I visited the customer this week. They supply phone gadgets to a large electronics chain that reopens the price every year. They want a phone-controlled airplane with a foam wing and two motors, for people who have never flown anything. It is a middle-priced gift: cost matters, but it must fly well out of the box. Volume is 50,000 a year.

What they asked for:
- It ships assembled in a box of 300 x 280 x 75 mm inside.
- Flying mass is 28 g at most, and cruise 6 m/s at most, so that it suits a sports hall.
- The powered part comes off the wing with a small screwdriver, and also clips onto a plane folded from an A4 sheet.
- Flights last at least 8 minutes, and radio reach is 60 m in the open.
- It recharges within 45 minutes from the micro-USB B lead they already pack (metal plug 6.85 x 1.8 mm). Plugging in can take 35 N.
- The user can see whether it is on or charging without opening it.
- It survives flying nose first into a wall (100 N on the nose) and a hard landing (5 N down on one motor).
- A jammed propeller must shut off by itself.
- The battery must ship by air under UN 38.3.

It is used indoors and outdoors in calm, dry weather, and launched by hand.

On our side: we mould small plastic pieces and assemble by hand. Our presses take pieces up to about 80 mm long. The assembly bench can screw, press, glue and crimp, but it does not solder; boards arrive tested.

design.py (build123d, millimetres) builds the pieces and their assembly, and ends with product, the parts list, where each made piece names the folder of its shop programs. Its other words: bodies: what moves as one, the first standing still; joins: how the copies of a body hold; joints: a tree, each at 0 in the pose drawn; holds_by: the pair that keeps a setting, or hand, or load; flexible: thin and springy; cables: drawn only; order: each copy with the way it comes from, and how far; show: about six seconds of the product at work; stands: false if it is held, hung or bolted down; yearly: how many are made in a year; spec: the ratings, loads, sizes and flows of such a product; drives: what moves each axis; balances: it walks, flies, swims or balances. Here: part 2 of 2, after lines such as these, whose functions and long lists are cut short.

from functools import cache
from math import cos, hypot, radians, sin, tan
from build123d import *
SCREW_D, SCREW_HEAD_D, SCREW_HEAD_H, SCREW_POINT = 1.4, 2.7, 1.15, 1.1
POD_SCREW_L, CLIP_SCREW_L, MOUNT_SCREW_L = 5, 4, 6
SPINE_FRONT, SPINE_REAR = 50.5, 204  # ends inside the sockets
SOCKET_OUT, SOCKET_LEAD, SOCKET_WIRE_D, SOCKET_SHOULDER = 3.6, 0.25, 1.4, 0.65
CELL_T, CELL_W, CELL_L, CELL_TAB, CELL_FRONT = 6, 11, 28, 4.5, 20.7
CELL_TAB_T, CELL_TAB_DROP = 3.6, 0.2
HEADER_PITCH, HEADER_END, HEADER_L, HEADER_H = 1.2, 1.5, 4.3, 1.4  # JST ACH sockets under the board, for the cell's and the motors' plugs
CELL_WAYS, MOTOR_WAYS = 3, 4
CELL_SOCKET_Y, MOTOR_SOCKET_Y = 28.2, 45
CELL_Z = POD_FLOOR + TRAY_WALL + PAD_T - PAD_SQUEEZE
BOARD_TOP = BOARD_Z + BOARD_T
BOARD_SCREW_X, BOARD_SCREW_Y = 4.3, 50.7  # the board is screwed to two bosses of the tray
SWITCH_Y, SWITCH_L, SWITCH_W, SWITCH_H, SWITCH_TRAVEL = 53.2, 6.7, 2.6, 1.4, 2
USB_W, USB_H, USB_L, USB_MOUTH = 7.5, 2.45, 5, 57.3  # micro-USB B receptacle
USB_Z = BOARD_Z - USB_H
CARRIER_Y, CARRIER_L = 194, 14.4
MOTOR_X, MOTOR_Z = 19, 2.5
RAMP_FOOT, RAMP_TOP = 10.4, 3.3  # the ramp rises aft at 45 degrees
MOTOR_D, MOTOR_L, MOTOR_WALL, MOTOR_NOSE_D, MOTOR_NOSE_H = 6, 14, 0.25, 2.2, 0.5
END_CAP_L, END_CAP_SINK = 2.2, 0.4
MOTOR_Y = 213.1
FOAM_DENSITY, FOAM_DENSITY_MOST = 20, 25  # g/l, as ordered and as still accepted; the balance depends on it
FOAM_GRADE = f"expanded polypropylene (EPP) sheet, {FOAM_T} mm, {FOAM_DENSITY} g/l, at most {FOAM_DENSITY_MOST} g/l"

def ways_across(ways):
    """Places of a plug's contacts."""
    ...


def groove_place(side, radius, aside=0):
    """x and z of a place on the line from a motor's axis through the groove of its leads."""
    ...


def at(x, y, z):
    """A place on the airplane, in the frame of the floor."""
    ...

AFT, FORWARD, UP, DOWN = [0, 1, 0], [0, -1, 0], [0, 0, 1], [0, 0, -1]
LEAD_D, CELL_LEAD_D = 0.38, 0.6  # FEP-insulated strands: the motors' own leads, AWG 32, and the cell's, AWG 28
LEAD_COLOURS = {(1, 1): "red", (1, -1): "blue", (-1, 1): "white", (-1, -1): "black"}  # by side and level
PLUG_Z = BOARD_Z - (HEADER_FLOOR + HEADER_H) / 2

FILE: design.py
def motor_lead(side, level, colour):
    """From the plug through a slack loop under the charging socket, along the spine, under the ramp and beside the can to the motor's end cap; level 1 or -1 lies high or low in the bore."""
    plug_x, lane = side * ways_across(MOTOR_WAYS)[-2 if level > 0 else -1], side * (0.9 if level > 0 else 1.5)
    x, z, outward = side * 0.21, level * 0.21, [side, 0, 0]
    low, high, loop_y = SOCKET_OUT / 2 + 0.7, USB_Z - 0.8, USB_MOUTH - 2.6
    (groove_x, groove_z), (cap_x, cap_z) = (groove_place(side, radius, level * 0.22) for radius in (3.45, 1.05))
    (turn_x, turn_z), cap_y = groove_place(side, 2.25, level * 0.22), MOTOR_Y - MOTOR_L + END_CAP_SINK
    ramp_y = CARRIER_Y + RAMP_FOOT + 2.95
    way = [((plug_x, MOTOR_SOCKET_Y + HEADER_L / 2, PLUG_Z), AFT), ((plug_x, BOARD_SCREW_Y - 1.7, PLUG_Z - 0.2), [0, 1, -0.3]), ((lane, USB_MOUTH - USB_L, high), AFT), ((lane, loop_y, high), AFT),
           ((lane, loop_y + (high - low) / 2, (high + low) / 2), DOWN), ((lane, loop_y, low), FORWARD), ((lane, SPINE_FRONT - 0.1, low), FORWARD),
           (((lane + x) / 2, SPINE_FRONT - 1.35, (low + z) / 2), [x - lane, 0, z - low]), ((x, SPINE_FRONT - 0.1, z), AFT), ((x, SPINE_FRONT + 1, z), AFT),
           ((x, SPINE_REAR - 1, z), AFT), ((x, ramp_y - 1.3, z), AFT), ((side * 1.5, ramp_y, z), outward), ((groove_x - side * 1.3, ramp_y, groove_z), outward),
           ((groove_x, ramp_y - 1.3, groove_z), FORWARD), ((groove_x, cap_y, groove_z), FORWARD), ((turn_x, cap_y - 1.2, turn_z), [cap_x - groove_x, 0, cap_z - groove_z]), ((cap_x, cap_y, cap_z), AFT)]
    return {"d": LEAD_D, "finish": f"{colour} plastic", "through": [["airframe", at(*place), heading] for place, heading in way]}


def cell_lead(contact, colour):
    """From the cell's taped end in a slack bow along its right side to one of its plug's contacts."""
    aft, rightward, leftward = ways_across(CELL_WAYS)[contact], [-1, 0, 0], [1, 0, 0]
    top, bow_x, bow_z, tab_y = CELL_Z + CELL_T - CELL_TAB_DROP, -4.7 - aft * 0.55, PLUG_Z - 0.4, CELL_FRONT + 1.6 - aft * 0.55
    way = [((CELL_W / 2 - 2.5, tab_y, top), [-1, 0, 0.6]), ((0, tab_y, top + 0.7), rightward), ((bow_x + 2, tab_y, top + 0.8), rightward), ((bow_x, tab_y + 2, bow_z), AFT),
           ((bow_x, CELL_SOCKET_Y + aft - 1.9, bow_z), AFT), ((-HEADER_L / 2, CELL_SOCKET_Y + aft, PLUG_Z), leftward)]
    return {"d": CELL_LEAD_D, "finish": f"{colour} plastic", "through": [["airframe", at(*place), heading] for place, heading in way]}


def motor_steps(n):
    return [{"put": [f"Motor {part}-{n}" for part in ("can", "magnet", "end cap", "rotor", "winding")] + [f"Motor bush-{2 * n - 1}", f"Motor bush-{2 * n}"], "from": AFT, "travel": 16}]


MOTOR = "coreless motor 6 x 14, shaft 0.8, 3.7 V, 1 A, 40000 rpm, leads 215 long"
SWITCH = "slide switch SPDT, surface mount, 6.7 x 2.6 x 1.4, upright lever, 2 mm travel, 0.3 A"
NYLON = {"material": "PA6", "finish": "black plastic"}
EPP = {"material": "foam", "grade": FOAM_GRADE, "grams_per_litre": FOAM_DENSITY, "finish": "#e4e3e8 plastic"}
CELL_PAIR = {"bought": "wire-to-board connector JST ACH, 3 ways, 1.2 pitch, 2.5 A, socket and crimp plug", "material": "LCP with gilt contacts", "finish": "black plastic", "grams": 0.02}
MOTOR_PAIR = {**CELL_PAIR, "bought": "wire-to-board connector JST ACH, 4 ways, 1.2 pitch, 2 A, socket and crimp plug", "grams": 0.025}

product = {
    "name": "Smartphone-controlled twin-motor airplane with a foam wing",
    "yearly": 50000,
    "pieces": {
        "Spine": {"bought": "pultruded carbon fibre tube 2 x 2, bore 1.2, cut 153.5 long and countersunk", "material": "carbon fibre in epoxy", "finish": "black plastic", "grams": 0.7},
        "Tray": {"folder": "tray", **NYLON},
        "Canopy": {"folder": "canopy", "material": "PC", "finish": "clear"},
        "Soft tip": {"folder": "soft_tip", "material": "TPU", "finish": "#2b2b2d plastic"},
        "Nose clip": {"folder": "nose_clip", **NYLON, "flexible": True},
        "Pod screw": {"bought": f"TAPPING {SCREW_D}x{POD_SCREW_L}"},
        "Board screw": {"bought": f"TAPPING {SCREW_D}x{POD_SCREW_L}"},
        "Clip screw": {"bought": f"TAPPING {SCREW_D}x{CLIP_SCREW_L}"},
        "Cell": {"bought": "lithium polymer pouch cell 601128, 3.7 V, 120 mAh, 25C, charge 3C, with protection board, 10k NTC thermistor on the pouch and three leads", "material": "foil pouch, lithium polymer", "finish": "silver foil", "grams": 4.3},
        "Cell pad": {"folder": "cell_pad", "material": "foam", "finish": "black foam"},
        "Flight board": {"folder": "flight_board", "material": "FR4", "finish": "#1f8a55 plastic"},
        "Cell socket": CELL_PAIR,
        "Cell plug": CELL_PAIR,
        "Motor socket": MOTOR_PAIR,
        "Motor plug": MOTOR_PAIR,
        "Switch body": {"bought": SWITCH, "material": "nylon in a steel frame", "finish": "black plastic", "grams": 0.06},
        "Switch lever": {"bought": SWITCH, "material": "PA6", "finish": "#e8e0d0 plastic", "grams": 0.01},
        "Charging socket": {"bought": "micro-USB B receptacle, surface mount, 5 V 1.8 A", "material": "stainless steel", "finish": "nickel", "grams": 0.25},
        "Antenna": {"bought": "insulated hook-up wire 0.6, cut 19 long as a loaded 2.4 GHz whip", "material": "copper wire in pvc", "finish": "black plastic", "grams": 0.03, "flexible": True},
        "Motor carrier": {"folder": "motor_carrier", **NYLON},
        "Wire cover": {"folder": "wire_cover", **NYLON},
        "Motor can": {"bought": MOTOR, "material": "steel, nickel plated", "finish": "steel", "grams": 0.66},
        "Motor magnet": {"bought": MOTOR, "material": "neodymium magnet", "finish": "steel", "grams": 0.8},
        "Motor bush": {"bought": MOTOR, "material": "sintered bronze", "finish": "bronze", "grams": 0.01},
        "Motor end cap": {"bought": MOTOR, "material": "PBT with precious-metal brushes", "finish": "white plastic", "grams": 0.05},
        "Motor rotor": {"bought": MOTOR, "material": "stainless steel", "finish": "steel", "grams": 0.09},
        "Motor winding": {"bought": MOTOR, "material": "enamelled copper", "finish": "copper", "grams": 0.24},
        "Left propeller": {"folder": "left_propeller", "material": "PP", "finish": "#b5241c plastic"},
        "Right propeller": {"folder": "right_propeller", "material": "PP", "finish": "#b5241c plastic"},
        "Wing": {"folder": "wing", **EPP},
        "Fin": {"folder": "fin", **EPP},
        "Mount strap": {"folder": "mount_strap", **NYLON},
        "Mount plate": {"folder": "mount_plate", **NYLON},
        "Mount screw": {"bought": f"TAPPING {SCREW_D}x{MOUNT_SCREW_L}"},
    },
    "bodies": {
        "airframe": ["Spine-1"],
        "left rotor": ["Motor rotor-1", "Motor winding-1", "Left propeller-1"],
        "right rotor": ["Motor rotor-2", "Motor winding-2", "Right propeller-1"],
        "switch lever": ["Switch lever-1"],
    },
    "joins": [
        ["Spine-1", "Tray-1", "glue"], ["Spine-1", "Motor carrier-1", "glue"],  # pushed dry onto the crush ribs; once the leads are through, thin glue is wicked in from the sockets' mouths
        ["Canopy-1", "Tray-1", "press"],
        ["Wire cover-1", "Motor carrier-1", "glue"],
        ["Motor can-1", "Motor carrier-1", "press"], ["Motor can-2", "Motor carrier-1", "press"],
        ["Left propeller-1", "Motor rotor-1", "press"], ["Right propeller-1", "Motor rotor-2", "press"],
        *[[f"Cell pad-{n}", "Cell-1", "glue"] for n in (1, 2, 3, 4)], *[[f"Cell pad-{n}", "Tray-1", "glue"] for n in (1, 2)],  # the upper pads keep their liners, so that the board lifts off
        *[[part, "Flight board-1", "solder"] for part in ("Switch body-1", "Charging socket-1", "Cell socket-1", "Motor socket-1", "Antenna-1")],
        *[[f"Fin-{n}", "Wing-1", "glue"] for n in (1, 2)],  # pushed into their tight slots, where glue is only a safeguard
    ],
    "joints": [
        {"name": "left propeller", "type": "hinge", "on": "airframe", "moves": "left rotor", "at": at(MOTOR_X, MOTOR_Y, MOTOR_Z), "axis": FORWARD},
        {"name": "right propeller", "type": "hinge", "on": "airframe", "moves": "right rotor", "at": at(-MOTOR_X, MOTOR_Y, MOTOR_Z), "axis": AFT},
        {"name": "power switch", "type": "slide", "on": "airframe", "moves": "switch lever", "at": at(0, SWITCH_Y, BOARD_TOP + SWITCH_H / 2), "axis": [-1, 0, 0], "range": [0, SWITCH_TRAVEL],
         "holds_by": ["Switch lever-1", "Switch body-1"]},
    ],
    "drives": [{"joint": f"{side} propeller", "by": [f"Motor can-{n}", f"Motor rotor-{n}"], "rated": 0.00058, "peak": 0.001, "speed": 40000 * 6, "brake": False} for n, side in ((1, "left"), (2, "right"))],
    "balances": True,
    # Rails: VBAT, 3.7 V from the cell (25C, 3 A) by its plug in BT1, through the load switch Q3 to VSYS, 2 A at full thrust, with the start ramped to stay under 2.5 A; +2V5 from U3, 30 mA;
    # VBUS, 5 V from the micro-USB socket to the charger U4, 0.25 A, which the thermistor on the cell's pouch (yellow lead) stops when the cell is too hot or cold.
    # The light D4 burns while the cell charges, switched on or off. The cell's own board cuts off a short.
    # Left motor: Q1 with diode D1 and shunt R12, on the red and blue leads; right motor, of the other hand: Q2 with D2 and R13, on the white and black ones.
    # The four leads run unbroken from the motors through the spine, and are crimped into the keyed plug of J2 once they are through.
    # Its JST ACH contacts take AWG 30 to 28 in insulation of 0.5 to 0.63, so each end is part-stripped and folded back on itself: both barrels close on the doubled lead
    # The controller reads both shunts in each pulse, and cuts a motor that draws over 1.25 A for 50 ms (a blocked propeller).
    # Gyro and accelerometer U2, status light D3 and the antenna go to the radio controller U1 on the board. There are no brakes or encoders.
    # Stop: the slide switch opens Q3, which cuts both motors and the controller.
    "cables": [*[motor_lead(*place, colour) for place, colour in LEAD_COLOURS.items()], *[cell_lead(n, colour) for n, colour in enumerate(("red", "black", "yellow"))]],
    "order": [
        {"put": ["Spine-1"]},
        {"group": "tail", "steps": [{"put": ["Motor carrier-1"]}, *motor_steps(1), *motor_steps(2)]},
        {"put": ["@tail"], "from": AFT, "travel": 15},
        {"put": ["Tray-1"], "from": FORWARD, "travel": 12},
        {"put": ["Wire cover-1"], "from": DOWN, "travel": 10},  # after the leads are threaded forward from under the ramp
        {"put": ["Cell pad-1", "Cell pad-2"], "from": UP, "travel": 12},
        {"put": ["Cell-1"], "from": UP, "travel": 12},
        {"put": ["Cell pad-3", "Cell pad-4"], "from": UP, "travel": 8},
        {"group": "board", "steps": [{"put": ["Flight board-1"]}, {"put": ["Charging socket-1", "Cell socket-1", "Motor socket-1"], "from": DOWN, "travel": 5},
                                     {"put": ["Switch body-1", "Switch lever-1"], "from": UP, "travel": 5}, {"put": ["Antenna-1"], "from": UP, "travel": 5},
                                     {"put": ["Cell plug-1", "Motor plug-1"], "from": DOWN, "travel": 5}]},  # on the slack of their leads, with the board held open over the tray's right rim
        {"put": ["@board"], "from": UP, "travel": 10},
        {"put": ["Board screw-1", "Board screw-2"], "from": UP, "travel": 8},
        {"put": ["Soft tip-1"], "from": FORWARD, "travel": 12},
        {"put": ["Canopy-1"], "from": UP, "travel": 26},
        {"put": ["Pod screw-1", "Pod screw-2"], "from": DOWN, "travel": 12},
        {"put": ["Nose clip-1"], "from": DOWN, "travel": 8},
        {"put": ["Clip screw-1"], "from": DOWN, "travel": 8},
        {"put": ["Left propeller-1", "Right propeller-1"], "from": AFT, "travel": 8},
        {"group": "foam", "steps": [{"put": ["Wing-1"]}, {"put": ["Fin-1", "Fin-2"], "from": UP, "travel": 15}]},
        {"put": ["@foam"], "from": DOWN, "travel": 80},
        {"put": ["Mount plate-1", "Mount plate-2"], "from": DOWN, "travel": 12},
        {"put": ["Mount strap-1", "Mount strap-2"], "from": UP, "travel": 10},
        {"put": [f"Mount screw-{n}" for n in (1, 2, 3, 4)], "from": DOWN, "travel": 12},
    ],
    "show": [
        {"move": {"power switch": SWITCH_TRAVEL}, "seconds": 0.6},
        {"light": True, "seconds": 0.4},
        {"move": {"left propeller": 1440, "right propeller": 1440}, "seconds": 2, "steady": True},  # climb
        {"move": {"left propeller": 1800, "right propeller": 2880}, "seconds": 1.5, "steady": True},  # turn left
        {"move": {"left propeller": 3240, "right propeller": 3240}, "seconds": 1.5, "steady": True},  # turn right
    ],
    "stands": False,
    "spec": {"grams": 24, "volts": 3.7, "watts": 7.4, "loads": [
        {"on": "Charging socket-1", "newtons": 35, "way": FORWARD},  # the most that a micro-USB plug may need
        {"on": "Soft tip-1", "newtons": 100, "way": AFT},  # flying into a wall
        {"on": "Motor can-1", "newtons": 15, "way": FORWARD},  # pressing a propeller on
        {"on": "Motor can-2", "newtons": 5, "way": DOWN},  # a hard landing
    ]},
}
